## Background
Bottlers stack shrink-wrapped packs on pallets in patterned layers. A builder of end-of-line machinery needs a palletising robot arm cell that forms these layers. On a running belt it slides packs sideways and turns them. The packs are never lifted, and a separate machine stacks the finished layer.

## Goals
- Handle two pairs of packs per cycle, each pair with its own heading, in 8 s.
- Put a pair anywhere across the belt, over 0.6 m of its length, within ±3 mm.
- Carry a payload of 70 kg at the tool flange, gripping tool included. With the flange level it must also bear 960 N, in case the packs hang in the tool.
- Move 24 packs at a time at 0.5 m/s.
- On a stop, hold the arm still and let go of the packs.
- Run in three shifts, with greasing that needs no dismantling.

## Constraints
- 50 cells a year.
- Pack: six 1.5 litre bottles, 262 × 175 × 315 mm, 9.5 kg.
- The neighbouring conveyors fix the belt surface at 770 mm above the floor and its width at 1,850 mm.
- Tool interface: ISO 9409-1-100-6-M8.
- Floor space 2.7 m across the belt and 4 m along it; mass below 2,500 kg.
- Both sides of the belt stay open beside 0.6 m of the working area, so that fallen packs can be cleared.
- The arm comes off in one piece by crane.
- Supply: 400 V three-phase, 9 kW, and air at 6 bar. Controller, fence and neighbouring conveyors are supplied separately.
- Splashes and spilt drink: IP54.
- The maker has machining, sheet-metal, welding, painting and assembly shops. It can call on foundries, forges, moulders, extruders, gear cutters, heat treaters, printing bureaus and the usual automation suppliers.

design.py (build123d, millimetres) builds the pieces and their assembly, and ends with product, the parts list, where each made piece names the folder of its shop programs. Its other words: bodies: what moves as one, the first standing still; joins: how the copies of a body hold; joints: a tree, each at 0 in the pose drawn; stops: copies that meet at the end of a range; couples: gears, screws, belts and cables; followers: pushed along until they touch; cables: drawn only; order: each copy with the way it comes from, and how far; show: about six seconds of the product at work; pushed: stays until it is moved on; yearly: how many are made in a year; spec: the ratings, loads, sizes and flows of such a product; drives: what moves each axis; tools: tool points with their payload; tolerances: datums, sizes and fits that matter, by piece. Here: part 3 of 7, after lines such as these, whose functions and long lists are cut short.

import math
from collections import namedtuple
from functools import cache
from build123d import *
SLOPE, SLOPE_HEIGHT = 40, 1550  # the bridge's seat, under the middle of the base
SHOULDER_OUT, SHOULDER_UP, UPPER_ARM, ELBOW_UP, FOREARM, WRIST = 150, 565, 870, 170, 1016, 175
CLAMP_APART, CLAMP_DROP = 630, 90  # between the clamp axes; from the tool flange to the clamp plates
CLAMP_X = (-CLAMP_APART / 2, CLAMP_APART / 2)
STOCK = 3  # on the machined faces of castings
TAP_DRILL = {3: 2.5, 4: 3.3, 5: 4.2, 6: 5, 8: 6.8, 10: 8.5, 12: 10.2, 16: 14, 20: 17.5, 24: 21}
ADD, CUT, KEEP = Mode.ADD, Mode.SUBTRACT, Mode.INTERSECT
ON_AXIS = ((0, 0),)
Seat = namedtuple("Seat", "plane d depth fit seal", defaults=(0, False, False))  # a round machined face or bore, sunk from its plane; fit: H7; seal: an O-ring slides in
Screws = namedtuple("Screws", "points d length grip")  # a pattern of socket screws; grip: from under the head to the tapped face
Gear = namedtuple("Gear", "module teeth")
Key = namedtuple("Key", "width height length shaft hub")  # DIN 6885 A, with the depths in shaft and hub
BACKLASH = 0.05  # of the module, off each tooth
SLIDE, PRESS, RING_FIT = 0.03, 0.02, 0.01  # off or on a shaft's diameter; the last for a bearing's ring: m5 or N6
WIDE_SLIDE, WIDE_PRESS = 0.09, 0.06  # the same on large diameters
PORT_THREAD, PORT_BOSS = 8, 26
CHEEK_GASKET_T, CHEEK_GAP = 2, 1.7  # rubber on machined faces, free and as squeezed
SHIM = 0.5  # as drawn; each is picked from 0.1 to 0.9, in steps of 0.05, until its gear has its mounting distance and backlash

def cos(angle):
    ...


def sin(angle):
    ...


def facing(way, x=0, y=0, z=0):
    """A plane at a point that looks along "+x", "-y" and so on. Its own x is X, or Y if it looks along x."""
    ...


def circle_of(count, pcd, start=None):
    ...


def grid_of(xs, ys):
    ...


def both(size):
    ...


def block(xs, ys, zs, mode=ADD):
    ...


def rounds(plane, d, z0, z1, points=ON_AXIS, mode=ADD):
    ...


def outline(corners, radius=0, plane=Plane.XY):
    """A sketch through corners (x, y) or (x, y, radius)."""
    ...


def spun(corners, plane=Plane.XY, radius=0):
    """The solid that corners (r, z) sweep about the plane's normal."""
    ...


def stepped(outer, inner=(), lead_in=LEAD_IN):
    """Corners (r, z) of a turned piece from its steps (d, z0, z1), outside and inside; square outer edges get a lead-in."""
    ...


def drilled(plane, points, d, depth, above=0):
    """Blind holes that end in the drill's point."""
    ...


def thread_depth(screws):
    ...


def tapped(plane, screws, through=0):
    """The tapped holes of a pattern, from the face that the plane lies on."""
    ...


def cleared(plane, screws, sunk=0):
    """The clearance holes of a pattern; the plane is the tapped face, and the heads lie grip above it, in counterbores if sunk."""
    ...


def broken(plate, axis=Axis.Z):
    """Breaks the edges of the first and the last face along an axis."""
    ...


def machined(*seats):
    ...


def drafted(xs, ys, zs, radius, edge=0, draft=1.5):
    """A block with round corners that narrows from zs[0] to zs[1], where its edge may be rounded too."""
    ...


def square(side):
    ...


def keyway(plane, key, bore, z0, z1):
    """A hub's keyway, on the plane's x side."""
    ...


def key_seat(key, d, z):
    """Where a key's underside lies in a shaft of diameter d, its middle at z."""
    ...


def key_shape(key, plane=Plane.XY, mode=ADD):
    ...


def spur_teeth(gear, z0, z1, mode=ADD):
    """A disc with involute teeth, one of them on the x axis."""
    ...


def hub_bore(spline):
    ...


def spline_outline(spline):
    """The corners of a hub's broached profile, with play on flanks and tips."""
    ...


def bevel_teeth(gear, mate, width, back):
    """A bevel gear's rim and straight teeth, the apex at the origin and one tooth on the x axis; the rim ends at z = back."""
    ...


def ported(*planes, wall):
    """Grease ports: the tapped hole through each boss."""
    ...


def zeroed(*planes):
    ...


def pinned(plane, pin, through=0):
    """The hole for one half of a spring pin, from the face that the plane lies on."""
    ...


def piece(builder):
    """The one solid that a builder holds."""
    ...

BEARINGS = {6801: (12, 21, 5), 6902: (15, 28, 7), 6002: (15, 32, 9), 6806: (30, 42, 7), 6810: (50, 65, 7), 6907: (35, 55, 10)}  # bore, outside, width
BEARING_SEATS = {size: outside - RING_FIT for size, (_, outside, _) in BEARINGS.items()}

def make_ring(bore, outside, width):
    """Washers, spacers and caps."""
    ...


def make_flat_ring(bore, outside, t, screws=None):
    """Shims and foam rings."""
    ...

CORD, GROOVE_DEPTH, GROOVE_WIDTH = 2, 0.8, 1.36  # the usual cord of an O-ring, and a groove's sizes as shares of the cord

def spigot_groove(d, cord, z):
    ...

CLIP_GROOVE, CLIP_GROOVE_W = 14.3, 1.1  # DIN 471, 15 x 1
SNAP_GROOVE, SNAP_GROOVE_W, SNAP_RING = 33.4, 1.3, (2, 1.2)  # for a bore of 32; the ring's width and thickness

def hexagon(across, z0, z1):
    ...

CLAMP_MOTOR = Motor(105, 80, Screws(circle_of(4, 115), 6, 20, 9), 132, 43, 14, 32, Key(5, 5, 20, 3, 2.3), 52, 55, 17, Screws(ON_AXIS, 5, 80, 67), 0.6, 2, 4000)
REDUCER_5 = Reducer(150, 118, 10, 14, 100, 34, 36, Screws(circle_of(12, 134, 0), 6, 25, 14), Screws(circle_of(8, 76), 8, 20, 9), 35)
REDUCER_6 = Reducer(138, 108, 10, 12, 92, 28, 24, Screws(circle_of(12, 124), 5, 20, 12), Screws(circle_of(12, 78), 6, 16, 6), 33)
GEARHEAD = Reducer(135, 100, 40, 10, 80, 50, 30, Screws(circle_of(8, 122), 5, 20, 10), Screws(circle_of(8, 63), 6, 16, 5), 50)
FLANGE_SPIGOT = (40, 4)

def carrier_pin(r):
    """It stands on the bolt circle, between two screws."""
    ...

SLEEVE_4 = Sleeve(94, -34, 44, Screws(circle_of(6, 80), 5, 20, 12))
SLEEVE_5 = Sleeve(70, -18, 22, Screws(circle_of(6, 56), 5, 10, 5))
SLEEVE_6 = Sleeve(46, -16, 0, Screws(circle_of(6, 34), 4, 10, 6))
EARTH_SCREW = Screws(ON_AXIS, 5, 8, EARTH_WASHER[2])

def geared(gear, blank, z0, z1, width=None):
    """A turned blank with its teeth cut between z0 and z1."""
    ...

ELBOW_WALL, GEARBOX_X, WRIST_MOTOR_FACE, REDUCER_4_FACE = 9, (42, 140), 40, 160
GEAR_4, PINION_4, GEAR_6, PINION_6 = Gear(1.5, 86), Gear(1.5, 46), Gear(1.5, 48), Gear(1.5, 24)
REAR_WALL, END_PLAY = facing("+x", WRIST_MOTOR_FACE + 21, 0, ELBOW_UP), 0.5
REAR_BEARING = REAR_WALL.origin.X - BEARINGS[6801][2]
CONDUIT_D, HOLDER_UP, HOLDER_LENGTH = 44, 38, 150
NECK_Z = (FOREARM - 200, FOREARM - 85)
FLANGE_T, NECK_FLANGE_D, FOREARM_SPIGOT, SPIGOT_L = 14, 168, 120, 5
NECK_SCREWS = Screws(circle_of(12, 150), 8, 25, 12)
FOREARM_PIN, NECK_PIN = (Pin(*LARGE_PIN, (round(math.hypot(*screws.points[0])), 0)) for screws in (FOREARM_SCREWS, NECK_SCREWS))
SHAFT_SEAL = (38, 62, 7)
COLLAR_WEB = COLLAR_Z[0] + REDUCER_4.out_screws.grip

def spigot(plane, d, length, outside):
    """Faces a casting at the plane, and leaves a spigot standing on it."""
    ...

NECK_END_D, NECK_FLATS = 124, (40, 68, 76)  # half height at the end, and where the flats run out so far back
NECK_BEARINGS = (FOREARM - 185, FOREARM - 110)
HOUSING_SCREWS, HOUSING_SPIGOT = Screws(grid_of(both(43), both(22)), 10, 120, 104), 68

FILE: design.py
NECK_SEATS = {
    "rear bearing seat": Seat(facing("-z", z=NECK_Z[0] - SPIGOT_L), BEARING_SEATS[6907], NECK_BEARINGS[0] + BEARINGS[6907][2] - NECK_Z[0] + SPIGOT_L, True),
    "face for the housing": Seat(facing("+z", z=NECK_Z[1]), NECK_END_D + 6),
    "register of the housing": Seat(facing("+z", z=NECK_Z[1]), HOUSING_SPIGOT, 4, True),
    "front bearing seat": Seat(facing("+z", z=NECK_Z[1] - 4), BEARING_SEATS[6907], NECK_Z[1] - 4 - NECK_BEARINGS[1], True),
}


@cache
def neck_casting():
    (z0, z1), (low, high, back) = NECK_Z, NECK_FLATS
    with BuildPart() as neck:
        add(spun([(0, z0 - SPIGOT_L - STOCK), (FOREARM_SPIGOT / 2 + STOCK, z0 - SPIGOT_L - STOCK), (FOREARM_SPIGOT / 2 + STOCK + 1, z0 - STOCK - 1), (NECK_FLANGE_D / 2, z0 - STOCK), (NECK_FLANGE_D / 2, z0 + NECK_SCREWS.grip), (67, z0 + NECK_SCREWS.grip, 1), (66, z0 + 60, 40), (NECK_END_D / 2, z1 + STOCK), (0, z1 + STOCK)]))
        for side in (-1, 1):
            split(bisect_by=Plane((0, side * low, z1), z_dir=(0, side * back, high - low)), keep=Keep.BOTTOM)
        rounds(Plane.XY, BEARINGS[6907][1] - 2 * STOCK, z0 - 10, z1 + 10, mode=CUT)
    return piece(neck)


def make_wrist_neck():
    with BuildPart() as neck:
        add(neck_casting())
        spigot(facing("-z", z=NECK_Z[0]), FOREARM_SPIGOT - SLIDE, SPIGOT_L, NECK_FLANGE_D + 4)
        machined(*NECK_SEATS.values())
        cleared(facing("+z", z=NECK_Z[0]), NECK_SCREWS)
        pinned(facing("-z", z=NECK_Z[0]), NECK_PIN, NECK_SCREWS.grip)
        cleared(facing("-z", z=NECK_Z[1]), HOUSING_SCREWS, 17)
    return piece(neck)


# gear 4 is screwed to the reducer's input; gear 5 runs in it, and gear 6 in gear 5
KEY_5, KEY_6, SHORT_KEY = Key(8, 7, 20, 4, 3.3), Key(5, 5, 16, 3, 2.3), Key(5, 5, 12, 3, 2.3)
SLEEVE_4_FACE = REDUCER_4_FACE + SLEEVE_4.face
GEAR_4_Z, GEAR_5_Z, GEAR_6_Z = (108, SLEEVE_4_FACE + 2), (88, 102), (68, 82)
GEAR_5_BEARING, GEAR_6_BEARING, GEAR_5_END = 110, GEAR_5_Z[0], 121
TUBE_END_D, DRIVE_TUBE_D = BEARINGS[6907][0], 40
# the wrist's shafts come in blind: their splines have tapered ends, and find the gears one after the other as the wrist is turned by hand
SPLINE_5, SPLINE_6, SPLINE_LEAD, HOB_ROOM = Gear(1, 33), Gear(1, 18), 2, 12
SPLINE_5_Z, SPLINE_6_Z, GEAR_6_FLOOR = (GEAR_6_BEARING + 9, GEAR_5_END + 1), (GEAR_6_BEARING - 10, GEAR_6_BEARING + 8), GEAR_6_Z[0] + 4


def tip_of(gear):
    return gear.module * (gear.teeth + 2)


def hob_neck(spline, z):
    """The neck behind a shaft's spline, in which the hob runs out."""
    return spline.module * (spline.teeth - 3), z, z + HOB_ROOM


NECK_5, NECK_6 = hob_neck(SPLINE_5, SPLINE_5_Z[1]), hob_neck(SPLINE_6, SPLINE_6_Z[1])
GEAR_4_BLANK = ([(tip_of(GEAR_4), *GEAR_4_Z)], [(BEARING_SEATS[6810], GEAR_4_Z[0], GEAR_5_BEARING + 7), (61, GEAR_5_BEARING + 7, SLEEVE_4_FACE), (SLEEVE_4.d, SLEEVE_4_FACE, GEAR_4_Z[1])])
GEAR_5_BLANK = (
    [(tip_of(GEAR_4), *GEAR_5_Z), (54, GEAR_5_Z[1], GEAR_5_BEARING), (BEARINGS[6810][0] + RING_FIT, GEAR_5_BEARING, GEAR_5_END)],
    [(BEARING_SEATS[6806], GEAR_6_BEARING, GEAR_6_BEARING + 7), (39, GEAR_6_BEARING + 7, GEAR_6_BEARING + 9), (hub_bore(SPLINE_5), GEAR_6_BEARING + 9, GEAR_5_END)],
)
GEAR_6_END = GEAR_6_BEARING + 7
GEAR_6_BLANK = (
    [
        (BEARINGS[6801][0] + RING_FIT, REAR_BEARING, REAR_WALL.origin.X),
        (14.5, REAR_WALL.origin.X, GEAR_6_Z[0]),
        (tip_of(GEAR_6), *GEAR_6_Z),
        (33.5, GEAR_6_Z[1], GEAR_6_BEARING),
        (BEARINGS[6806][0] + RING_FIT, GEAR_6_BEARING, GEAR_6_END),
    ],
    [],
)


def make_gear_4():
    with BuildPart() as gear:
        geared(GEAR_4, GEAR_4_BLANK, *GEAR_4_Z)
        cleared(facing("-z", z=SLEEVE_4_FACE), SLEEVE_4.screws, 6)
    return piece(gear)


def make_gear_5():
    with BuildPart() as gear:
        geared(GEAR_4, GEAR_5_BLANK, *GEAR_5_Z)
        extrude(outline(spline_outline(SPLINE_5), plane=Plane.XY.offset(SPLINE_5_Z[0])), GEAR_5_END - SPLINE_5_Z[0], mode=CUT)
    return piece(gear)


def make_gear_6():
    with BuildPart() as gear:
        geared(GEAR_6, GEAR_6_BLANK, *GEAR_6_Z)
        drilled(facing("+z", z=GEAR_6_END), ON_AXIS, hub_bore(SPLINE_6), GEAR_6_END - GEAR_6_FLOOR)
        extrude(outline(spline_outline(SPLINE_6), plane=Plane.XY.offset(SPLINE_6_Z[0] - 2)), GEAR_6_END - SPLINE_6_Z[0] + 2, mode=CUT)
    return piece(gear)


BEVEL_5_BACK, BEVEL_5_SOCKET, MITRE_BACK, NOSE_BEARING = FOREARM - NECK_BEARINGS[1] - BEARINGS[6907][2], 26, 38, 62
MITRE_BORE, MITRE_FRONT, SHOULDER_D = BEARINGS[6902][0], 17, 19  # the shoulder bears on a 6902's inner ring only
MITRE_SPACER = (MITRE_BORE + 0.2, SHOULDER_D, 6)
TOE_BEARING = MITRE_BACK + MITRE_SPACER[2]  # in bevel pinion 5; it carries the mitre's side force and thrust
TOE_SHOULDER = TOE_BEARING + BEARINGS[6902][2]
DRIVE_TUBE = (
    [
        (tip_of(SPLINE_5), *SPLINE_5_Z),
        NECK_5,
        (tip_of(SPLINE_5), NECK_5[2], NECK_5[2] + 8),
        (SHAFT_SEAL[0], NECK_5[2] + 8, COLLAR_WEB),
        (DRIVE_TUBE_D, COLLAR_WEB, NECK_BEARINGS[0]),
        (TUBE_END_D + PRESS, NECK_BEARINGS[0], FOREARM - BEVEL_5_BACK + BEVEL_5_SOCKET - 1),
    ],
    [(22, GEAR_6_BEARING + 9, FOREARM - BEVEL_5_BACK + BEVEL_5_SOCKET - 1)],
)
DRIVE_TUBE_KEYS = (FOREARM - BEVEL_5_BACK + 13,)
MITRE_SEAT = [(MITRE_BORE - SLIDE, MITRE_FRONT - 3, MITRE_FRONT - CLIP_GROOVE_W), (CLIP_GROOVE, MITRE_FRONT - CLIP_GROOVE_W, MITRE_FRONT), (MITRE_BORE - SLIDE, MITRE_FRONT, MITRE_BACK)]  # from the wrist centre
DRIVE_SHAFT = (
    [
        (tip_of(SPLINE_6), *SPLINE_6_Z),
        NECK_6,
        (tip_of(SPLINE_6), NECK_6[2], FOREARM - TOE_SHOULDER - 4),
        (SHOULDER_D, FOREARM - TOE_SHOULDER - 4, FOREARM - TOE_SHOULDER),
        (MITRE_BORE + RING_FIT, FOREARM - TOE_SHOULDER, FOREARM - MITRE_BACK),
        *[(d, FOREARM - far, FOREARM - near) for d, near, far in MITRE_SEAT[::-1]],
        (14, FOREARM - MITRE_SEAT[0][1], FOREARM + NOSE_BEARING),
        (BEARINGS[6801][0] + RING_FIT, FOREARM + NOSE_BEARING, FOREARM + NOSE_BEARING + 5),
    ],
    [],
)
DRIVE_SHAFT_KEYS = (FOREARM - MITRE_BACK + 11,)
NECK_SPACER = (TUBE_END_D + 0.2, 41, NECK_BEARINGS[1] - NECK_BEARINGS[0] - BEARINGS[6907][2])


def make_neck_spacer():
    return make_ring(*NECK_SPACER)


def make_mitre_spacer():
    return make_ring(*MITRE_SPACER)


def keyed(steps, key, places):
    """A turned shaft with a keyway at each of the places along it."""
    add(spun(stepped(*steps)))
    for plane in key_seats(steps, key, places):
        key_shape(key, plane, CUT)


def key_seats(steps, key, places):
    return [key_seat(key, round(next(d for d, z0, z1 in steps[0] if z0 < z < z1)), z) for z in places]


def splined(spline, z0, z1):
    """Teeth on a shaft's end, with a taper at z0."""
    r = tip_of(spline) / 2
    add(Solid.make_cylinder(r + 1, z1 - z0, Plane.XY.offset(z0)) - spur_teeth(spline, z0, z1, Mode.PRIVATE), mode=CUT)
    add(spun([(r - SPLINE_LEAD, z0), (r + 1, z0), (r + 1, z0 + SPLINE_LEAD + 1)]), mode=CUT)


def make_drive_tube():
    with BuildPart() as tube:
        keyed(DRIVE_TUBE, KEY_5, DRIVE_TUBE_KEYS)
        splined(SPLINE_5, *SPLINE_5_Z)
    return piece(tube)


def make_drive_shaft():
    with BuildPart() as shaft:
        keyed(DRIVE_SHAFT, KEY_6, DRIVE_SHAFT_KEYS)
        splined(SPLINE_6, *SPLINE_6_Z)
    return piece(shaft)


# ---------------------------------------------------------------- wrist: the wrist centre at the origin, axis 5 along y
WRIST_D, WRIST_HALF, WRIST_ROOM = REDUCER_5.d, 56, REDUCER_5.pilot
AXIS_5, WRIST_SIDE, WRIST_REAR, WRIST_NOSE = facing("+y", y=WRIST_HALF), facing("-y", y=-WRIST_HALF), facing("-x", NECK_Z[1] - FOREARM), facing("+x", WRIST_D / 2)
NOSE_CAP = (0, BEARINGS[6801][1], 4)
WRIST_CAP_SCREWS, WRIST_CAP_SPIGOT = Screws(circle_of(6, 134, 0), 5, 12, 4), 9
WRIST_CAP_SEAL = (WRIST_ROOM, CORD, -WRIST_CAP_SPIGOT / 2)
WRIST_ZERO = facing("+z", 0, 28, WRIST_D / 2)
WRIST_SEATS = {
    "face for reducer 5": Seat(AXIS_5, WRIST_D + 34),
    "pilot of reducer 5": Seat(AXIS_5, WRIST_ROOM, REDUCER_5.rear + 3, True),
    "face for the cap": Seat(WRIST_SIDE, WRIST_D + 34),
    "register of the cap": Seat(WRIST_SIDE, WRIST_ROOM, WRIST_CAP_SPIGOT + 1, True),
    "way for the pinion": Seat(WRIST_REAR.offset(3), 62, 40),
    "seat of the nose bearing": Seat(WRIST_NOSE, BEARING_SEATS[6801], WRIST_D / 2 - NOSE_BEARING, True),
}


@cache
def wrist_housing_casting():
    rear, half = WRIST_REAR.origin.X, WRIST_HALF + STOCK
    with BuildPart() as housing:
        with BuildSketch(facing("-y", y=half)):
            Circle(WRIST_D / 2)
            add(outline([(rear - STOCK, -NECK_FLATS[0] + 1), (-50, -NECK_FLATS[0]), (-50, NECK_FLATS[0]), (rear - STOCK, NECK_FLATS[0] - 1)]))
        extrude(amount=2 * half)
        rounds(WRIST_REAR, HOUSING_SPIGOT + 2 * STOCK, 0, 3 + STOCK)
        rounds(facing("+y"), WRIST_ROOM - 4, -half, half, mode=CUT)
        rounds(WRIST_REAR, 56, -40, 10, mode=CUT)
    return piece(housing)


def make_wrist_housing():
    with BuildPart() as housing:
        add(wrist_housing_casting())
        spigot(WRIST_REAR, HOUSING_SPIGOT - WIDE_SLIDE, 3, 150)
        machined(*WRIST_SEATS.values())
        block((-100, 100), (WRIST_HALF, 70), (-80, 80), CUT)
        block((-100, 100), (-70, -WRIST_HALF), (-80, 80), CUT)
        rounds(WRIST_NOSE, 18, -25, 0, mode=CUT)
        tapped(AXIS_5, REDUCER_5.case_screws)
        tapped(WRIST_SIDE, WRIST_CAP_SCREWS)
        tapped(WRIST_REAR, HOUSING_SCREWS)
        zeroed(WRIST_ZERO)
    return piece(housing)


WRIST_CAP = ([(WRIST_ROOM - WIDE_SLIDE, -WRIST_CAP_SPIGOT, 0), (WRIST_D, 0, WRIST_CAP_SCREWS.grip), (WRIST_ROOM, WRIST_CAP_SCREWS.grip, 14)], [])
WRIST_CAP_T = WRIST_CAP[0][-1][2] + WRIST_CAP_SPIGOT
WRIST_PORT = facing("+z", -30, 0, WRIST_CAP[0][-1][2])


def make_wrist_cap():
    with BuildPart() as cap:
        add(spun(stepped(*WRIST_CAP, 1)))
        cleared(Plane.XY, WRIST_CAP_SCREWS)
        spigot_groove(*WRIST_CAP_SEAL)
        ported(WRIST_PORT, wall=WRIST_CAP_T)
    return piece(cap)


# the bevel gears are bought in ground pairs, straight-toothed, with bores and seats finished to order; their flanks are drawn as flat facets
BEVEL_5, CROWN_5, MITRE, BEVEL_6, CROWN_6 = Gear(3, 18), Gear(3, 36), Gear(2, 20), Gear(1.5, 16), Gear(1.5, 48)
CROWN_5_BACK = WRIST_HALF + SLEEVE_5.face
SPUR_A, SPUR_B = Gear(1.5, 84), Gear(1.5, 48)
PINION_SHAFT_X = SPUR_A.module * (SPUR_A.teeth + SPUR_B.teeth) / 2
REDUCER_6_FACE = 134
CROWN_6_BACK = REDUCER_6_FACE + SLEEVE_6.face - PINION_SHAFT_X
CHEEK_Y = (WRIST_HALF + REDUCER_5.out - 4, 126)

CHEEK_FLOOR, INNER_BEARING, PINION_BEARING, OUTER_BEARING, SPUR_Y = 108, 44, 94, 100, (110, 122)
SMALL_SHAFT = BEARINGS[6902][0]
SPUR_KEY = 115
PINION_BEARING_END = PINION_BEARING + BEARINGS[6002][2]
SNAP_RING_AT = facing("+y", PINION_SHAFT_X, PINION_BEARING_END)  # it takes the thrust of bevel pinion 6, whose outer bearing stops on a shoulder


def shaft_tail(bearing, end):
    return [(SMALL_SHAFT + RING_FIT, bearing, end), (SMALL_SHAFT - SLIDE, end, SPUR_Y[1]), (CLIP_GROOVE, SPUR_Y[1], SPUR_Y[1] + CLIP_GROOVE_W), (SMALL_SHAFT - SLIDE, SPUR_Y[1] + CLIP_GROOVE_W, SPUR_Y[1] + 3)]


CROSS_SHAFT = ([*MITRE_SEAT, (MITRE_BORE + RING_FIT, MITRE_BACK, CROWN_5_BACK + 7), (SHOULDER_D, CROWN_5_BACK + 7, OUTER_BEARING), *shaft_tail(OUTER_BEARING, OUTER_BEARING + 7)], [])
CROSS_SHAFT_KEYS = (29, SPUR_KEY)
PINION_SPACER = (SMALL_SHAFT + 0.2, SHOULDER_D, PINION_BEARING - INNER_BEARING - 7)


def make_pinion_spacer():
    return make_ring(*PINION_SPACER)


# each of the six gears has a shim behind it; the shims under the mitres' circlips and under the small spur take up what the picking leaves
SMALL_SHIM, PINION_SHIM = (SMALL_SHAFT + 0.1, SHOULDER_D, SHIM), (*NECK_SPACER[:2], SHIM)
CROWN_5_BORE, CROWN_6_BORE = 46, 20


def make_crown_shim(sleeve, bore):
    return make_flat_ring(bore, sleeve.d - 0.5, SHIM, sleeve.screws)


def make_bevel_pinion_5():
    with BuildPart() as pinion:
        bevel_teeth(BEVEL_5, CROWN_5, 16, 62)
        add(spun(stepped([(43, 60, 68), (48, 68, BEVEL_5_BACK - 3), (NECK_SPACER[1], BEVEL_5_BACK - 3, BEVEL_5_BACK - SHIM)])))
        rounds(Plane.XY, 22, 0, BEVEL_5_BACK, mode=CUT)
        rounds(Plane.XY, BEARING_SEATS[6902], 0, TOE_SHOULDER, mode=CUT)
        rounds(Plane.XY, TUBE_END_D, BEVEL_5_BACK - BEVEL_5_SOCKET, BEVEL_5_BACK, mode=CUT)
        keyway(Plane.XY, KEY_5, TUBE_END_D, BEVEL_5_BACK - BEVEL_5_SOCKET, BEVEL_5_BACK)
    return piece(pinion)


def make_crown_gear(gear, mate, width, back, sleeve, bore):
    """Centred on the flange of a reducer's input, and screwed to it."""
    with BuildPart() as crown:
        bevel_teeth(gear, mate, width, back + 2)
        rounds(Plane.XY, sleeve.d, back - SHIM, back + 2, mode=CUT)
        rounds(Plane.XY, sleeve.d + 1, 0, back - sleeve.screws.grip, mode=CUT)
        rounds(Plane.XY, bore, 0, back, mode=CUT)
        cleared(facing("-z", z=back), sleeve.screws)
    return piece(crown)


@cache
def make_mitre_gear():
    with BuildPart() as mitre:
        bevel_teeth(MITRE, MITRE, 8, 25)
        add(spun(stepped([(28, 24, MITRE_BACK - 2), (20, MITRE_BACK - 2, MITRE_BACK - SHIM)])))
        rounds(Plane.XY, MITRE_BORE, 0, MITRE_BACK, mode=CUT)
        rounds(Plane.XY, 23, 0, MITRE_FRONT + SHIM, mode=CUT)
        keyway(Plane.XY, KEY_6, MITRE_BORE, 0, MITRE_BACK)
    return piece(mitre)


def make_bevel_pinion_6():
    with BuildPart() as pinion:
        bevel_teeth(BEVEL_6, CROWN_6, 10, 39)
        keyed(([(18, 38, INNER_BEARING - SHIM), (SMALL_SHAFT + RING_FIT, INNER_BEARING - SHIM, PINION_BEARING), *shaft_tail(PINION_BEARING, PINION_BEARING_END)], []), SHORT_KEY, [SPUR_KEY])
    return piece(pinion)


def make_cross_shaft():
    with BuildPart() as shaft:
        keyed(CROSS_SHAFT, SHORT_KEY, CROSS_SHAFT_KEYS)
    return piece(shaft)


def spur_blank(gear):
    hub = OUTER_BEARING + 7 if gear == SPUR_A else PINION_BEARING_END + SHIM
    return [(20.5, hub, SPUR_Y[0]), (tip_of(gear), *SPUR_Y)], [(SMALL_SHAFT, hub, SPUR_Y[1])]


def make_wrist_spur(gear):
    with BuildPart() as spur:
        geared(gear, spur_blank(gear), *SPUR_Y)
        keyway(Plane.XY, SHORT_KEY, *spur_blank(gear)[1][0])
    return piece(spur)


CHEEK_RADII, CHEEK_WALL, CHEEK_COVER_T, BLOCK_REAR = (79, 49), (12, 9.5), 4, 78
GEAR_ROOM_RADII = [r - wall for r, wall in zip(CHEEK_RADII, CHEEK_WALL)]
AXIS_6, CHEEK_INSIDE, CHEEK_OUTSIDE = facing("+x", REDUCER_6_FACE), facing("-y", y=CHEEK_Y[0]), facing("+y", y=CHEEK_Y[1])
CHEEK_SCREWS = Screws([(73 * cos(a), 73 * sin(a)) for a in (-72, -130, 180, 130, 72)] + [(PINION_SHAFT_X + 44 * cos(a), 44 * sin(a)) for a in (72, 0, -72)], 4, 12, CHEEK_GAP + CHEEK_COVER_T)
TILT_SEATS = {
    "face for reducer 6": Seat(AXIS_6, REDUCER_6.d + 6),
    "pilot of reducer 6": Seat(AXIS_6, REDUCER_6.pilot, REDUCER_6.rear + 2, True),
    "room for the crown gear": Seat(facing("+x", REDUCER_6_FACE - REDUCER_6.rear - 2), 80, 18),
    "room for the pinion": Seat(facing("+x", REDUCER_6_FACE - REDUCER_6.rear - 20), 66, 19),
    "seat of the cross shaft's bearing": Seat(facing("+y", y=CHEEK_FLOOR), BEARING_SEATS[6902], CHEEK_FLOOR - OUTER_BEARING, True),
    "seat of the pinion's outer bearing": Seat(facing("+y", PINION_SHAFT_X, CHEEK_FLOOR), BEARING_SEATS[6002], CHEEK_FLOOR - PINION_BEARING, True),
    "seat of the pinion's inner bearing": Seat(facing("+y", PINION_SHAFT_X, PINION_BEARING), BEARING_SEATS[6902], PINION_BEARING - 22, True),
}
# the grease of axis 6 goes in at the cheek's cover, past the spur gears, along a drilled way to the crown gear and the reducer, and out at a plug
CHEEK_PORT, TILT_PORT, TILT_PORT_THREAD, TILT_PORT_WAY = facing("+z", -35, 0, CHEEK_COVER_T), facing("-y", 110, -70), 12, 36
CHEEK_DRAIN, CHEEK_DRAIN_WAY = facing("-x", -CHEEK_RADII[0], CHEEK_Y[0] + 9.5), CHEEK_RADII[0] - 11  # for the grease that has passed reducer 5
GREASE_WAY, GREASE_WAY_SIZE = facing("+y", 112, CHEEK_FLOOR, -22), (8, 80)
TILT_ZEROS = [facing("+z", 0, 97, CHEEK_RADII[0]), facing("-z", REDUCER_6_FACE - 6, 0, -REDUCER_6.d / 2)]
CARRIER_5_SEAT = Seat(CHEEK_INSIDE, REDUCER_5.out_d, 4, True)


def cheek_outline(plane, radii=CHEEK_RADII):
    (a, b), lean = radii, math.degrees(math.acos((radii[0] - radii[1]) / PINION_SHAFT_X))
    with BuildSketch(plane) as sketch:
        Circle(a)
        with Locations((PINION_SHAFT_X, 0)):
            Circle(b)
        Polygon(*[(x + r * cos(lean), side * r * sin(lean)) for x, r, side in ((0, a, -1), (PINION_SHAFT_X, b, -1), (PINION_SHAFT_X, b, 1), (0, a, 1))], align=None)
    return sketch.sketch


@cache
def tilt_body_casting():
    with BuildPart() as body:
        extrude(cheek_outline(facing("+y", y=CHEEK_Y[0])), CHEEK_Y[1] + STOCK - CHEEK_Y[0])
        add(spun([(0, BLOCK_REAR), (40, BLOCK_REAR, 4), (52, 104, 20), (REDUCER_6.d / 2, 119, 4), (REDUCER_6.d / 2, REDUCER_6_FACE + STOCK), (0, REDUCER_6_FACE + STOCK)], facing("+x")))
        extrude(outline([(BLOCK_REAR + 0.5, -26), (REDUCER_6_FACE - 2, -40), (REDUCER_6_FACE - 2, 40), (BLOCK_REAR + 0.5, 26)], 8, facing("+y", y=20)), CHEEK_Y[0] - 18)
        rounds(TILT_PORT, PORT_BOSS, -26, 0)
        extrude(cheek_outline(facing("+y", y=CHEEK_FLOOR + STOCK), [r - STOCK for r in GEAR_ROOM_RADII]), 30, mode=CUT)
        add(spun([(0, 88), (29, 88, 4), (31, 106), (36, 108), (37, 124), (50, 126), (51, 140), (0, 140)], facing("+x")), mode=CUT)
    return piece(body)


def make_tilt_body():
    with BuildPart() as body:
        add(tilt_body_casting())
        split(bisect_by=CHEEK_OUTSIDE, keep=Keep.BOTTOM)
        extrude(cheek_outline(facing("+y", y=CHEEK_FLOOR), GEAR_ROOM_RADII), 30, mode=CUT)
        machined(*TILT_SEATS.values(), CARRIER_5_SEAT)
        rounds(facing("+y"), 24, CHEEK_Y[0], CHEEK_FLOOR, mode=CUT)
        rounds(SNAP_RING_AT, SNAP_GROOVE, 0, SNAP_GROOVE_W, mode=CUT)
        cleared(facing("+y", y=CHEEK_Y[0] + 4), REDUCER_5.out_screws, 10)
        tapped(AXIS_6, REDUCER_6.case_screws)
        tapped(CHEEK_OUTSIDE, CHEEK_SCREWS)
        pinned(facing("-y", y=CHEEK_Y[0] + 4), carrier_pin(REDUCER_5))
        drilled(GREASE_WAY, ON_AXIS, *GREASE_WAY_SIZE)
        for plane, depth in ((TILT_PORT, TILT_PORT_WAY), (CHEEK_DRAIN, CHEEK_DRAIN_WAY)):
            ported(plane, wall=TILT_PORT_THREAD)
            drilled(plane, ON_AXIS, TAP_DRILL[PORT_THREAD], depth)
        zeroed(*TILT_ZEROS)
    return piece(body)


def make_cheek_cover():
    with BuildPart() as cover:
        extrude(cheek_outline(Plane.XY), CHEEK_COVER_T)
        ported(CHEEK_PORT, wall=CHEEK_COVER_T)
        cleared(Plane.XY, CHEEK_SCREWS)
    return piece(cover)


def make_cheek_gasket():
    with BuildPart() as gasket:
        extrude(cheek_outline(Plane.XY), CHEEK_GASKET_T)
        extrude(cheek_outline(Plane.XY, GEAR_ROOM_RADII), CHEEK_GASKET_T, mode=CUT)
        cleared(Plane.XY, CHEEK_SCREWS)
    return piece(gasket)


# ISO 9409-1-100-6-M8; z = 0 is the tool's face, and z runs back into the wrist
FLANGE_D, FLANGE_RECESS, FLANGE_PCD, DOWEL = 125, 63, 100, (8, 16)
FLANGE_BACK = WRIST - REDUCER_6_FACE - REDUCER_6.out
TOOL_SCREWS = Screws(circle_of(6, FLANGE_PCD), 8, 25, 13)
TOOL_FLANGE = ([(FLANGE_D, 0, FLANGE_BACK), (FLANGE_SPIGOT[0] - SLIDE, FLANGE_BACK, FLANGE_BACK + FLANGE_SPIGOT[1])], [])
FLANGE_RECESS_DEPTH = 6
FLANGE_ZERO = facing("-x", -FLANGE_D / 2, 0, FLANGE_BACK / 2)


def make_tool_flange():
    with BuildPart() as flange:
        add(spun(stepped(*TOOL_FLANGE)))
        machined(Seat(facing("-z"), FLANGE_RECESS, FLANGE_RECESS_DEPTH, True))
        cleared(facing("-z", z=FLANGE_BACK), REDUCER_6.out_screws, 8)
        tapped(facing("-z"), TOOL_SCREWS, FLANGE_BACK)
        rounds(Plane.XY, DOWEL[0], 0, FLANGE_BACK, [(FLANGE_PCD / 2, 0)], CUT)
        pinned(facing("+z", z=FLANGE_BACK), carrier_pin(REDUCER_6))
        zeroed(FLANGE_ZERO)
    return piece(flange)


# ---------------------------------------------------------------- head: z = 0 is the tool flange's face
CARRIER_SIZE, CARRIER_Z = (800, 170), (GEARHEAD.out - CLAMP_DROP, 22)
TRAY, TRAY_CORNER, WEB = (470, 144), 12, TOOL_SCREWS.grip
CARRIER_SPIGOT = FLANGE_RECESS_DEPTH - 1
GEARHEAD_SEATS = [facing("-z", x, 0, CARRIER_Z[0]) for x in CLAMP_X]
CLAMP_MOTOR_SEATS = [facing("+z", x, 0, CARRIER_Z[1]) for x in CLAMP_X]
CARRIER_SEATS = [Seat(plane, GEARHEAD.pilot, GEARHEAD.rear + 1, True) for plane in GEARHEAD_SEATS]
CARRIER_PILOTS = [Seat(plane, CLAMP_MOTOR.pilot, CARRIER_Z[1], True) for plane in CLAMP_MOTOR_SEATS]
UNDERSIDE, CEILING = facing("-z", z=CARRIER_Z[0]), facing("-z", z=-WEB)
LID_SIZE, LID_T = (492, 168), 2  # it shuts the board's room, on a gasket like the cheek's
LID_SCREWS = Screws(grid_of(range(-210, 211, 70), both(78)) + grid_of(both(240.5), both(32)), 4, 12, CHEEK_GAP + LID_T)
CONDUIT_X, CONDUIT_SCREWS, CONDUIT_SOCKET_H = -195, Screws(grid_of(both(28), both(28)), 5, 12, 6), 100
VALVES_AT, VALVE_SCREWS = grid_of([192], both(36)), Screws(grid_of(both(8), [-9]), 3, 25, 18)
WIRE_HOLES, WIRE_HOLE_D = ((-218, 54), (218, 0), (156, 0)), 22  # all lie outside the ring that the wrist's cheek sweeps
MOTOR_LEADS = ((5, 0, 6), (-5, 0, 5), (0, 5.5, 3), (0, -5.5, 3))  # a grommet's holes: power, feedback and two switches
VALVE_LEADS = ((0, 5, 6), (0, -5, 6), (-6, 0, 4), (6, 0, 4))  # air and current for the two valves
DRAIN_D = 6  # wash water runs out of the upper tray
DRAINS = [facing(way, x, y, DRAIN_D / 2 + 0.5) for x in both(120) for way, y in zip(("-y", "+y"), both(CARRIER_SIZE[1] / 2))]
BOARD_X, BOARD_SIZE, BOARD_T, BOARD_SPACER = -115, (100, 80), 1.6, (3.2, 6, 5)
BOARD_SCREWS = Screws(grid_of(both(45), both(35)), 3, 12, BOARD_SPACER[2] + BOARD_T)
BOARD_TERMINALS = [(-18, 38), (8, 38), (26, 38), (-15, -38), (15, -38)]  # controller, two valves, the switches of each clamp
BOARD_SEAT = facing("-z", BOARD_X, 0, -WEB)
HEAD_EARTH = facing("-z", -215, -54, -WEB)
# each clamp's hoses and switch leads are wrapped into one bundle, which coils round the gearhead from a clip on the carrier to one on the clamp plate
BUNDLE_D, COIL_L, CLIP_W, CLIP_OFF, CLIP_SCREW = 14, 640, 12, 14, Screws(ON_AXIS, 4, 10, 2)
CARRIER_CLIPS = [facing("+y", x, CARRIER_SIZE[1] / 2, CARRIER_Z[0] + 18) for x in (CLAMP_X[0] + CLIP_W, CLAMP_X[1] - CLIP_W)]
SIDE_CLIPS = [facing("+y", x, CARRIER_SIZE[1] / 2, -WEB / 2) for x in both(100)]  # they keep the first clamp's hoses on the carrier's flank, below the wrist's cheek
CARRIER_ZEROS = [facing("-y", x, -CARRIER_SIZE[1] / 2, CARRIER_Z[0] + 10) for x in CLAMP_X]
VALVE_SEATS = [Plane((x, y, 0), x_dir=(-1, 0, 0), z_dir=(0, 0, 1)) for x, y in VALVES_AT]


def make_carrier():
    with BuildPart() as carrier:
        with BuildSketch(Plane.XY.offset(CARRIER_Z[0])):
            SlotOverall(*CARRIER_SIZE)
        extrude(amount=CARRIER_Z[1] - CARRIER_Z[0])
        for plane in (Plane.XY, CEILING):
            with BuildSketch(plane):
                RectangleRounded(*TRAY, TRAY_CORNER)
            extrude(amount=40, mode=CUT)
        broken(carrier)
        rounds(Plane.XY, FLANGE_RECESS - SLIDE, 0, CARRIER_SPIGOT)
        machined(*CARRIER_SEATS, *CARRIER_PILOTS)
        cleared(facing("-z"), TOOL_SCREWS)
        rounds(Plane.XY, DOWEL[0], -WEB, 0, [(FLANGE_PCD / 2, 0)], CUT)
        rounds(Plane.XY, WIRE_HOLE_D, -WEB, 0, WIRE_HOLES, CUT)
        rounds(Plane.XY, CONDUIT_D - 4, -WEB, 0, [(CONDUIT_X, 0)], CUT)
        for under, over in zip(GEARHEAD_SEATS, CLAMP_MOTOR_SEATS):
            tapped(under, GEARHEAD.case_screws)
            tapped(over, CLAMP_MOTOR.screws)
        for plane in DRAINS:
            rounds(plane, DRAIN_D, (TRAY[1] - CARRIER_SIZE[1]) / 2, 0, mode=CUT)
        tapped(UNDERSIDE, LID_SCREWS)
        tapped(facing("+z", CONDUIT_X), CONDUIT_SCREWS)
        tapped(BOARD_SEAT, BOARD_SCREWS)
        tapped(HEAD_EARTH, EARTH_SCREW)
        for plane in VALVE_SEATS:
            tapped(plane, VALVE_SCREWS)
        for plane in CARRIER_CLIPS + SIDE_CLIPS:
            tapped(plane, CLIP_SCREW)
        zeroed(*CARRIER_ZEROS)
    return piece(carrier)


def make_carrier_lid():
    with BuildPart() as lid:
        with BuildSketch():
            RectangleRounded(*LID_SIZE, 6)
        extrude(amount=LID_T)
        cleared(Plane.XY, LID_SCREWS)
    return piece(lid)


def make_lid_gasket():
    with BuildPart() as gasket:
        with BuildSketch():
            RectangleRounded(*LID_SIZE, 6)
            RectangleRounded(*TRAY, TRAY_CORNER, mode=CUT)
        extrude(amount=CHEEK_GASKET_T)
        cleared(Plane.XY, LID_SCREWS)
    return piece(gasket)


@cache
def make_p_clip():
    """Its loop runs along x, beside the screw."""
    r = BUNDLE_D / 2 + 1
    with BuildPart() as clip:
        block(both(CLIP_W / 2), (-CLIP_W / 2, CLIP_OFF), (0, CLIP_SCREW.grip))
        rounds(facing("+x", 0, CLIP_OFF, r), 2 * r - 0.2, *both(CLIP_W / 2))
        rounds(facing("+x", 0, CLIP_OFF, r), BUNDLE_D, *both(CLIP_W / 2), mode=CUT)
        cleared(Plane.XY, CLIP_SCREW)
    return piece(clip)


def make_head_board():
    with BuildPart() as board:
        with BuildSketch():
            Rectangle(*BOARD_SIZE)
        extrude(amount=BOARD_T)
        rounds(Plane.XY, BOARD_SPACER[0], 0, BOARD_T, BOARD_SCREWS.points, CUT)
    return piece(board)


@cache
def make_grommet(leads):
    with BuildPart() as grommet:
        add(spun(stepped([(WIRE_HOLE_D + 3, -WEB - 1.5, -WEB), (WIRE_HOLE_D + 1.8, -WEB, 0), (WIRE_HOLE_D + 6, 0, 2)])))
        for x, y, d in leads:
            rounds(Plane.XY, d, -WEB - 1.5, 2, [(x, y)], CUT)
    return piece(grommet)


def make_conduit_socket():
    with BuildPart() as socket:
        extrude(outline(square(70), 7), CONDUIT_SCREWS.grip)
        add(spun(stepped([(56, 1, CONDUIT_SOCKET_H - 30), (62, CONDUIT_SOCKET_H - 30, CONDUIT_SOCKET_H)], lead_in=1)))
        rounds(Plane.XY, CONDUIT_D + 2, 0, CONDUIT_SOCKET_H, mode=CUT)
        cleared(Plane.XY, CONDUIT_SCREWS)
    return piece(socket)


VALVE_OUTLETS, VALVE_INLET, VALVE_PORT_Z, VALVE_PLUG = grid_of(both(9.5), [22]), (0, -22), 21, (74, 0, 9)


@cache
def make_valve():
    """With its push-in fittings, silencers, coil and plug."""
    with BuildPart() as valve:
        add(drafted((-35, 42), both(13.5), (0, VALVE_SCREWS.grip), 1, draft=0.1))
        block((40, 68), both(13), (0.5, VALVE_SCREWS.grip - 0.5))
        rounds(facing("+x", z=VALVE_PLUG[2]), 12, 68, VALVE_PLUG[0])
        rounds(facing("+y", z=VALVE_PLUG[2]), 10, 13, 22, [(x, 0) for x, _ in VALVE_OUTLETS])
        rounds(facing("-y", z=VALVE_PLUG[2]), 10, 13, 22, grid_of((-16, 0, 16), [0]))
        rounds(Plane.XY, 12, 3, VALVE_PORT_Z, (*VALVE_OUTLETS, VALVE_INLET))
        cleared(Plane.XY, VALVE_SCREWS)
    return piece(valve)


# ---------------------------------------------------------------- clamps: z = 0 is the gearhead's output face; a jaw is drawn on the +x side
CLAMP_PLATE, CLAMP_PLATE_Z, NOTCH, NOTCH_HALVES = (560, 190), (-12, 2), 12, (72, 44)
PLATE_UNDER = facing("-z", z=CLAMP_PLATE_Z[0])
PLATE_CLIP, PLATE_ZERO = Plane((0, CLAMP_PLATE[1] / 2, sum(CLAMP_PLATE_Z) / 2), x_dir=(-1, 0, 0), z_dir=(0, 1, 0)), facing("-y", 0, -CLAMP_PLATE[1] / 2, sum(CLAMP_PLATE_Z) / 2)
RAIL_Y, RAIL_SIZE, RAIL_WAIST = 70, (520, 20, 17.5), 14.6  # profile rail 20, standard carriages
RAIL_SCREWS = Screws(grid_of(range(-240, 241, 60), [0]), 5, 20, 9)
RAIL_SEATS = [facing("-z", 0, y, CLAMP_PLATE_Z[0]) for y in both(RAIL_Y)]
CARRIAGE_X, CARRIAGE_H, CARRIAGE_HOLES = 169, 30, grid_of(both(18), both(16))
BRIDGE_SIZE = (70, 200, 15)
BRIDGE_TOP = facing("-z", CARRIAGE_X, 0, CLAMP_PLATE_Z[0] - CARRIAGE_H)
BRIDGE_SCREWS = Screws(tuple((x, y + side) for side in both(RAIL_Y) for x, y in CARRIAGE_HOLES), 5, 20, BRIDGE_SIZE[2])
CYLINDER_Z = BRIDGE_TOP.origin.Z - BRIDGE_SIZE[2] / 2
CYLINDER_SIDE, CYLINDER_L, CYLINDER_BORE, CYLINDER_CAP, ROD_D, ROD_OUT, STROKE = 47, 94, 32, 16, 12, 7, 50  # ISO 21287, 32 x 50
CYLINDER_SCREWS = Screws(grid_of(both(16.25), both(16.25)), 5, 110, CYLINDER_L)
CENTRE_BLOCK, CENTRE_BLOCK_SCREWS = (36, 110, 62), Screws(grid_of([0], both(46)), 8, 70, 58)
CYLINDER_SEAT = facing("+x", CENTRE_BLOCK[0] / 2, 0, CYLINDER_Z)
ROD_END = facing("+x", CARRIAGE_X - BRIDGE_SIZE[0] / 2, 0, CYLINDER_Z)
ROD_SCREW = Screws(ON_AXIS, 8, 80, BRIDGE_SIZE[0])
SQUEEZE = ROD_END.origin.X - CYLINDER_SEAT.origin.X - CYLINDER_L - ROD_OUT  # the stroke that is left when the pads touch the packs
AIR_PORTS = [facing("+x", CYLINDER_SIDE / 2, 0, z) for z in (CYLINDER_CAP / 2, CYLINDER_L - CYLINDER_CAP / 2)]
G_1_8, PORT_DEPTH = (9.728, 0.907), 7
SWITCH_AT, SWITCH_SIZE, SWITCH_OFF = (35, 72), (6.2, 4.3, 24), -11.5  # over the piston when the jaws grip, and when they are open; shut on nothing it stands at 22
# two racks on one pinion keep a clamp's jaws centred; they run in a slot of the centre block, under the plate
JAW_PINION, JAW_AXLE, RACK_SLOT = Gear(1, 36), (8, 20), (65, 12)
JAW_HUB = (20, RACK_SLOT[1] - 0.4)  # the pinion is shut in between the slot's floor and the plate
RACK_X, RACK_H, RACK_W, RACK_PITCH_Y = (-16 * math.pi, CARRIAGE_X + 30), 15, 10, JAW_PINION.module * JAW_PINION.teeth / 2
SLOT_FLOOR = facing("+z", z=CLAMP_PLATE_Z[0] - RACK_SLOT[1])
RACK_UNDER, RACK_SPACER = SLOT_FLOOR.origin.Z + 0.5, (5.3, 10, SLOT_FLOOR.origin.Z + 0.5 - BRIDGE_TOP.origin.Z)
RACK_SEAT = facing("-z", CARRIAGE_X, RACK_PITCH_Y + 8, RACK_UNDER)
RACK_SCREWS = Screws(grid_of(both(20), [0]), 5, 40, RACK_SPACER[2] + BRIDGE_SIZE[2])
CHEEK_T, JAW_X, JAW_T, PAD_T = 5, 176, 3, 4
JAW_BACK = JAW_X + PAD_T + JAW_T
JAW_CHEEK = [(123, -38, 8), (202, -38, 12), (224, -64, 20), (224, -275, 12), (204, -300, 6), (JAW_BACK, -300, 1), (JAW_BACK, -243, 1), (199, -243, 3), (196, -180, 30), (186, -90, 14), (162, -64, 14), (123, -64, 8)]
CHEEK_SLOTS = ([(183, -66), (194, -60), (209, -73), (197, -82)], [(199, -96), (213, -92), (213, -140), (205, -140)])
TIE_AT, TIE_D = (209, -160), 18
CHEEK_SEATS = [facing("-y", y=-BRIDGE_SIZE[1] / 2), facing("+y", y=BRIDGE_SIZE[1] / 2)]
BRIDGE_END_SCREWS = Screws(grid_of((CARRIAGE_X - 28, CARRIAGE_X, CARRIAGE_X + 28), [CYLINDER_Z]), 6, 16, CHEEK_T)
TIE_SCREW = Screws((TIE_AT,), 8, 20, CHEEK_T)
BACK_PLATE_Z, BACK_PLATE_T = (-299, -244), 6
JAW_W, JAW_Z, JAW_LIP = 350, (-315, -205), (9, 11)
KNOBS_AT, STUD_L = grid_of(both(74), [-272]), 16


@cache
def make_clamp_plate():
    (z0, z1), (x, y) = CLAMP_PLATE_Z, [size / 2 for size in CLAMP_PLATE]
    quarter = [(x - NOTCH, NOTCH_HALVES[1], 20), (x, NOTCH_HALVES[0], 6), (x, y, 6)]
    end = [(u, -v, r) for u, v, r in quarter[::-1]] + quarter
    with BuildPart() as plate:
        extrude(outline(end + [(-u, -v, r) for u, v, r in end], plane=Plane.XY.offset(z0)), z1 - z0)
        broken(plate)
        machined(Seat(facing("+z", z=z1), GEARHEAD.out_d, z1, True))
        cleared(facing("-z"), GEARHEAD.out_screws, -z0 - GEARHEAD.out_screws.grip)
        tapped(PLATE_UNDER, CENTRE_BLOCK_SCREWS, z1 - z0)
        for plane in RAIL_SEATS:
            tapped(plane, RAIL_SCREWS, z1 - z0)
        pinned(facing("+z"), carrier_pin(GEARHEAD))
        tapped(PLATE_CLIP, CLIP_SCREW)
        zeroed(PLATE_ZERO)
    return piece(plate)


def rail_section(play):
    w, waist, h = RAIL_SIZE[1] / 2 + play, RAIL_WAIST / 2 + play, RAIL_SIZE[2]
    half = [(w, -play), (w, 0.45 * h), (waist, 0.58 * h), (waist, 0.68 * h), (w, 0.8 * h), (w, h + play)]
    return outline(half + [(-y, z) for y, z in half[::-1]], plane=Plane.YZ)


@cache
def make_rail():
    with BuildPart() as rail:
        extrude(rail_section(0), RAIL_SIZE[0] / 2, both=True)
        rounds(Plane.XY, 6, 0, RAIL_SCREWS.grip, RAIL_SCREWS.points, CUT)
        rounds(Plane.XY, 9.5, RAIL_SCREWS.grip, RAIL_SIZE[2], RAIL_SCREWS.points, CUT)
    return piece(rail)


@cache
def make_carriage():
    with BuildPart() as carriage:
        block(both(25.25), both(22), (4.6, CARRIAGE_H))
        block(both(38.75), both(21.3), (4.6, CARRIAGE_H - 1.3))
        extrude(rail_section(0.05), 40, both=True, mode=CUT)
        rounds(Plane.XY, BRIDGE_SCREWS.d, CARRIAGE_H - 6, CARRIAGE_H, CARRIAGE_HOLES, CUT)
    return piece(carriage)


@cache
def make_centre_block():
    w, length, h = CENTRE_BLOCK
    with BuildPart() as centre:
        block(both(w / 2), both(length / 2), (CLAMP_PLATE_Z[0] - h, CLAMP_PLATE_Z[0]))
        cleared(PLATE_UNDER, CENTRE_BLOCK_SCREWS, h - CENTRE_BLOCK_SCREWS.grip)
        tapped(CYLINDER_SEAT, CYLINDER_SCREWS, w)
        block(both(w / 2), both(RACK_SLOT[0] / 2), (SLOT_FLOOR.origin.Z, CLAMP_PLATE_Z[0]), CUT)
        drilled(SLOT_FLOOR, ON_AXIS, JAW_AXLE[0], JAW_AXLE[1] / 2 + 2)
    return piece(centre)


@cache
def make_jaw_pinion():
    with BuildPart() as pinion:
        spur_teeth(JAW_PINION, 0, RACK_W)
        rounds(Plane.XY, JAW_HUB[0], 0, JAW_HUB[1])
        rounds(Plane.XY, JAW_AXLE[0] + 0.05, 0, JAW_HUB[1], mode=CUT)
    return piece(pinion)


@cache
def make_jaw_rack():
    m, (x0, x1) = JAW_PINION.module, RACK_X
    gap = [(math.pi * m / 4 + BACKLASH * m - out * math.tan(math.radians(20)), RACK_PITCH_Y + out) for out in (-m, 1.25 * m)]
    teeth = [(k * math.pi * m + side * half, y) for k in range(round(x0 / math.pi / m) + 1, int(x1 / math.pi / m)) for side in (-1, 1) for half, y in gap[::-side]]
    with BuildPart() as rack:
        extrude(outline([(x0, gap[0][1] + RACK_H), (x0, gap[0][1]), *teeth, (x1, gap[0][1]), (x1, gap[0][1] + RACK_H)], plane=Plane.XY.offset(RACK_UNDER)), RACK_W)
        tapped(RACK_SEAT, RACK_SCREWS, RACK_W)
    return piece(rack)


@cache
def make_cylinder():
    half = CYLINDER_SIDE / 2
    with BuildPart() as body:
        extrude(outline(square(CYLINDER_SIDE), 5), CYLINDER_L)
        rounds(Plane.XY, CYLINDER_BORE, CYLINDER_CAP, CYLINDER_L - CYLINDER_CAP, mode=CUT)
        rounds(Plane.XY, ROD_D + 0.1, CYLINDER_CAP, CYLINDER_L, mode=CUT)
        rounds(Plane.XY, 5.1, 0, CYLINDER_L, CYLINDER_SCREWS.points, CUT)
        block((half - SWITCH_SIZE[1], half), [SWITCH_OFF + y for y in both(SWITCH_SIZE[0] / 2)], (0, CYLINDER_L), CUT)
        for port in AIR_PORTS:
            rounds(port, G_1_8[0], -PORT_DEPTH, 0, mode=CUT)
    return piece(body)


@cache
def make_piston_rod():
    end, piston = CYLINDER_L + ROD_OUT, CYLINDER_L - CYLINDER_CAP - STROKE
    with BuildPart() as rod:
        add(spun(stepped([(CYLINDER_BORE - 0.1, CYLINDER_CAP, piston), (ROD_D, piston, end)])))
        tapped(facing("+z", z=end), ROD_SCREW, thread_depth(ROD_SCREW))
    return piece(rod)


THROTTLE_L, BRANCHES = 22, grid_of(both(5.5), [0])


@cache
def make_throttle(sockets):
    with BuildPart() as throttle:
        rounds(Plane.XY, G_1_8[0], 1 - PORT_DEPTH, 0)
        hexagon(13, 0, 6)
        rounds(Plane.XY, 12, 6, THROTTLE_L, sockets)
        rounds(Plane.XY, 6, 8, THROTTLE_L, sockets, CUT)
    return piece(throttle)


@cache
def make_cylinder_switch():
    w, h, length = SWITCH_SIZE
    with BuildPart() as switch:
        block((CYLINDER_SIDE / 2 - h, CYLINDER_SIDE / 2), [SWITCH_OFF + y for y in both(w / 2)], both(length / 2))
    return piece(switch)


@cache
def make_jaw_bridge():
    w, length, h = BRIDGE_SIZE
    with BuildPart() as bridge:
        block((CARRIAGE_X - w / 2, CARRIAGE_X + w / 2), both(length / 2), (CYLINDER_Z - h / 2, CYLINDER_Z + h / 2))
        cleared(BRIDGE_TOP, BRIDGE_SCREWS)
        cleared(ROD_END, ROD_SCREW)
        cleared(RACK_SEAT, RACK_SCREWS)
        for plane, screws in zip(CHEEK_SEATS, cheek_screws(BRIDGE_END_SCREWS)):
            tapped(plane, screws)
    return piece(bridge)


def cheek_screws(screws):
    """A pattern (x, z) as each of the two cheeks' seats sees it."""
    return [screws._replace(points=tuple((x, z * side) for x, z in screws.points)) for side in (1, -1)]


@cache
def make_jaw_cheek():
    with BuildPart() as cheek:
        extrude(outline(JAW_CHEEK), CHEEK_T)
        for slot in CHEEK_SLOTS:
            extrude(outline(slot, 3), CHEEK_T, mode=CUT)
        cleared(Plane.XY, BRIDGE_END_SCREWS)
        cleared(Plane.XY, TIE_SCREW)
    return piece(cheek)


TIE_ROD = ([(TIE_D, -BRIDGE_SIZE[1] / 2, BRIDGE_SIZE[1] / 2)], [])
TIE_ENDS = [facing("-z", z=TIE_ROD[0][0][1]), facing("+z", z=TIE_ROD[0][0][2])]


@cache
def make_tie_rod():
    with BuildPart() as rod:
        add(spun(stepped(*TIE_ROD)))
        for plane in TIE_ENDS:
            tapped(plane, TIE_SCREW._replace(points=ON_AXIS))
    return piece(rod)


@cache
def make_back_plate():
    with BuildPart() as plate:
        block(both(BRIDGE_SIZE[1] / 2), BACK_PLATE_Z, (0, BACK_PLATE_T))
        rounds(Plane.XY, 8, 0, BACK_PLATE_T, KNOBS_AT, CUT)
    return piece(plate)


def folded(corners, t, plane, z0, z1):
    """A bent strip: the metal lies left of the line through corners; the inside radius is t."""
    ways = [(Vector(b) - Vector(a)).normalized() for a, b in zip(corners, corners[1:])]
    sides = [Vector(-w.Y, w.X) for w in ways]
    inner = [Vector(p) + (a + b) * t / (1 + a.dot(b)) for p, a, b in zip(corners, sides[:1] + sides, sides + sides[-1:])]
    radii = [(0, 0), *[(2 * t, t) if a.cross(b).Z > 0 else (t, 2 * t) for a, b in zip(ways, ways[1:])], (0, 0)]
    section = [(*p, r) for p, (r, _) in zip(corners, radii)] + [(p.X, p.Y, r) for p, (_, r) in zip(inner, radii)][::-1]
    extrude(outline(section, plane=plane.offset(z0)), z1 - z0)


@cache
def make_jaw_plate():
    (z0, z1), (out, over), face = JAW_Z, JAW_LIP, JAW_X + PAD_T
    with BuildPart() as plate:
        folded([(face + out, z1 + over), (face, z1), (face, z0), (face + out, z0 - over)], JAW_T, Plane.XZ, *both(JAW_W / 2))
    return piece(plate)


@cache
def make_jaw_pad():
    with BuildPart() as pad:
        extrude(outline([(y, z) for y, z in zip((-JAW_W / 2, JAW_W / 2, JAW_W / 2, -JAW_W / 2), (JAW_Z[0] + 3,) * 2 + (JAW_Z[1] - 3,) * 2)], 4), PAD_T)
    return piece(pad)


@cache
def make_weld_stud():
    with BuildPart() as stud:
        add(spun(stepped([(7.5, 0, 1), (6, 1, STUD_L)])))
    return piece(stud)


KNOB_D, KNOB_H, KNOB_HUB, KNOB_THREAD = 32, 21, (12, 10), 12


@cache
def make_star_knob():
    with BuildPart() as knob:
        with BuildSketch(Plane.XY.offset(KNOB_HUB[1])) as star:
            Circle(KNOB_D / 2)
            with PolarLocations(0.56 * KNOB_D, 5):
                Circle(0.2 * KNOB_D, mode=CUT)
            fillet(star.vertices(), 2)
        extrude(amount=KNOB_H - KNOB_HUB[1])
        rounds(Plane.XY, KNOB_HUB[0], 0, KNOB_HUB[1])
        rounds(Plane.XY, 6, 0, KNOB_THREAD, mode=CUT)
    return piece(knob)


BOTTLE_D, BOTTLE_H, BOTTLE_PITCH = 88, 315, 87


@cache
def make_pack():
    """Six 1.5 litre bottles."""
    r = BOTTLE_D / 2
    bottle = spun([(0, 0), (r, 0, 16), (r, 232, 70), (14, 288), (15, BOTTLE_H), (0, BOTTLE_H)])
    with BuildPart() as pack:
        add([bottle.rotate(Axis.Z, 45).moved(Pos(x, y)) for x, y in grid_of(both(BOTTLE_PITCH / 2), (-BOTTLE_PITCH, 0, BOTTLE_PITCH))])
    return piece(pack)


# ---------------------------------------------------------------- bridge
FRAME_TUBE, STUB_TUBE, DUCT_TUBE = (150, 200, 6), (150, 150, 6), (200, 200, 5)
SIDE_X, SILL_Y, SILL_TOP = 1090, (-1880, 560), 460
SPAN = SIDE_X - FRAME_TUBE[0] / 2
SILL_Z, SILL_UNDER = SILL_TOP - FRAME_TUBE[1] / 2, SILL_TOP - FRAME_TUBE[1]
CORNER_Y = (SILL_Y[0] + FRAME_TUBE[0] / 2, SILL_Y[1] - FRAME_TUBE[0] / 2)
CORNERS = grid_of(both(SIDE_X), CORNER_Y)
STUB_L, FOOT_PLATE_T, FOOT_STUD, FOOT_BASE, CAP_T = 150, 20, 20, (240, 300, 20), 6
FOOT_PLATE_Z = SILL_UNDER - STUB_L - FOOT_PLATE_T
SILL_PAD_T, SHOE_T = 25, 15
SHOE_TOP = SILL_TOP + SILL_PAD_T + SHOE_T
LEG_TOP, LEG_Z, POST_Y = -235, -FRAME_TUBE[1] / 2, 370
LEG_L = (SLOPE_HEIGHT + LEG_Z * cos(SLOPE) - SHOE_TOP) / sin(SLOPE) - LEG_TOP
RAFTER_X = LEG_TOP + FRAME_TUBE[1] / 2
RAFTER_L = (POST_Y + RAFTER_X * cos(SLOPE)) / sin(SLOPE) - FRAME_TUBE[1]
POST_L = SLOPE_HEIGHT - RAFTER_X * sin(SLOPE) - (FRAME_TUBE[1] + RAFTER_L) * cos(SLOPE) - SHOE_TOP
Shoe = namedtuple("Shoe", "y length screws")
LEG_SHOE = Shoe(-1050, 570, Screws(grid_of(both(45), both(260)), 16, 35, SHOE_T))
POST_SHOE = Shoe(POST_Y, 330, Screws(grid_of(both(45), both(138)), 16, 35, SHOE_T))
BEAM_X, BEAM_EAR, TOP_T, WALL_T = (-295, 270), (505, 810), 12, 8
WALL_Z = (2 * FRAME_TUBE[2] - FRAME_TUBE[1], -TOP_T)  # top and bottom meet the legs where their corners begin, and are welded into those grooves
WALL_H, RIB_X = WALL_Z[1] - WALL_Z[0], (LEG_TOP + 2 * WALL_T, BEAM_X[1] - WALL_T)
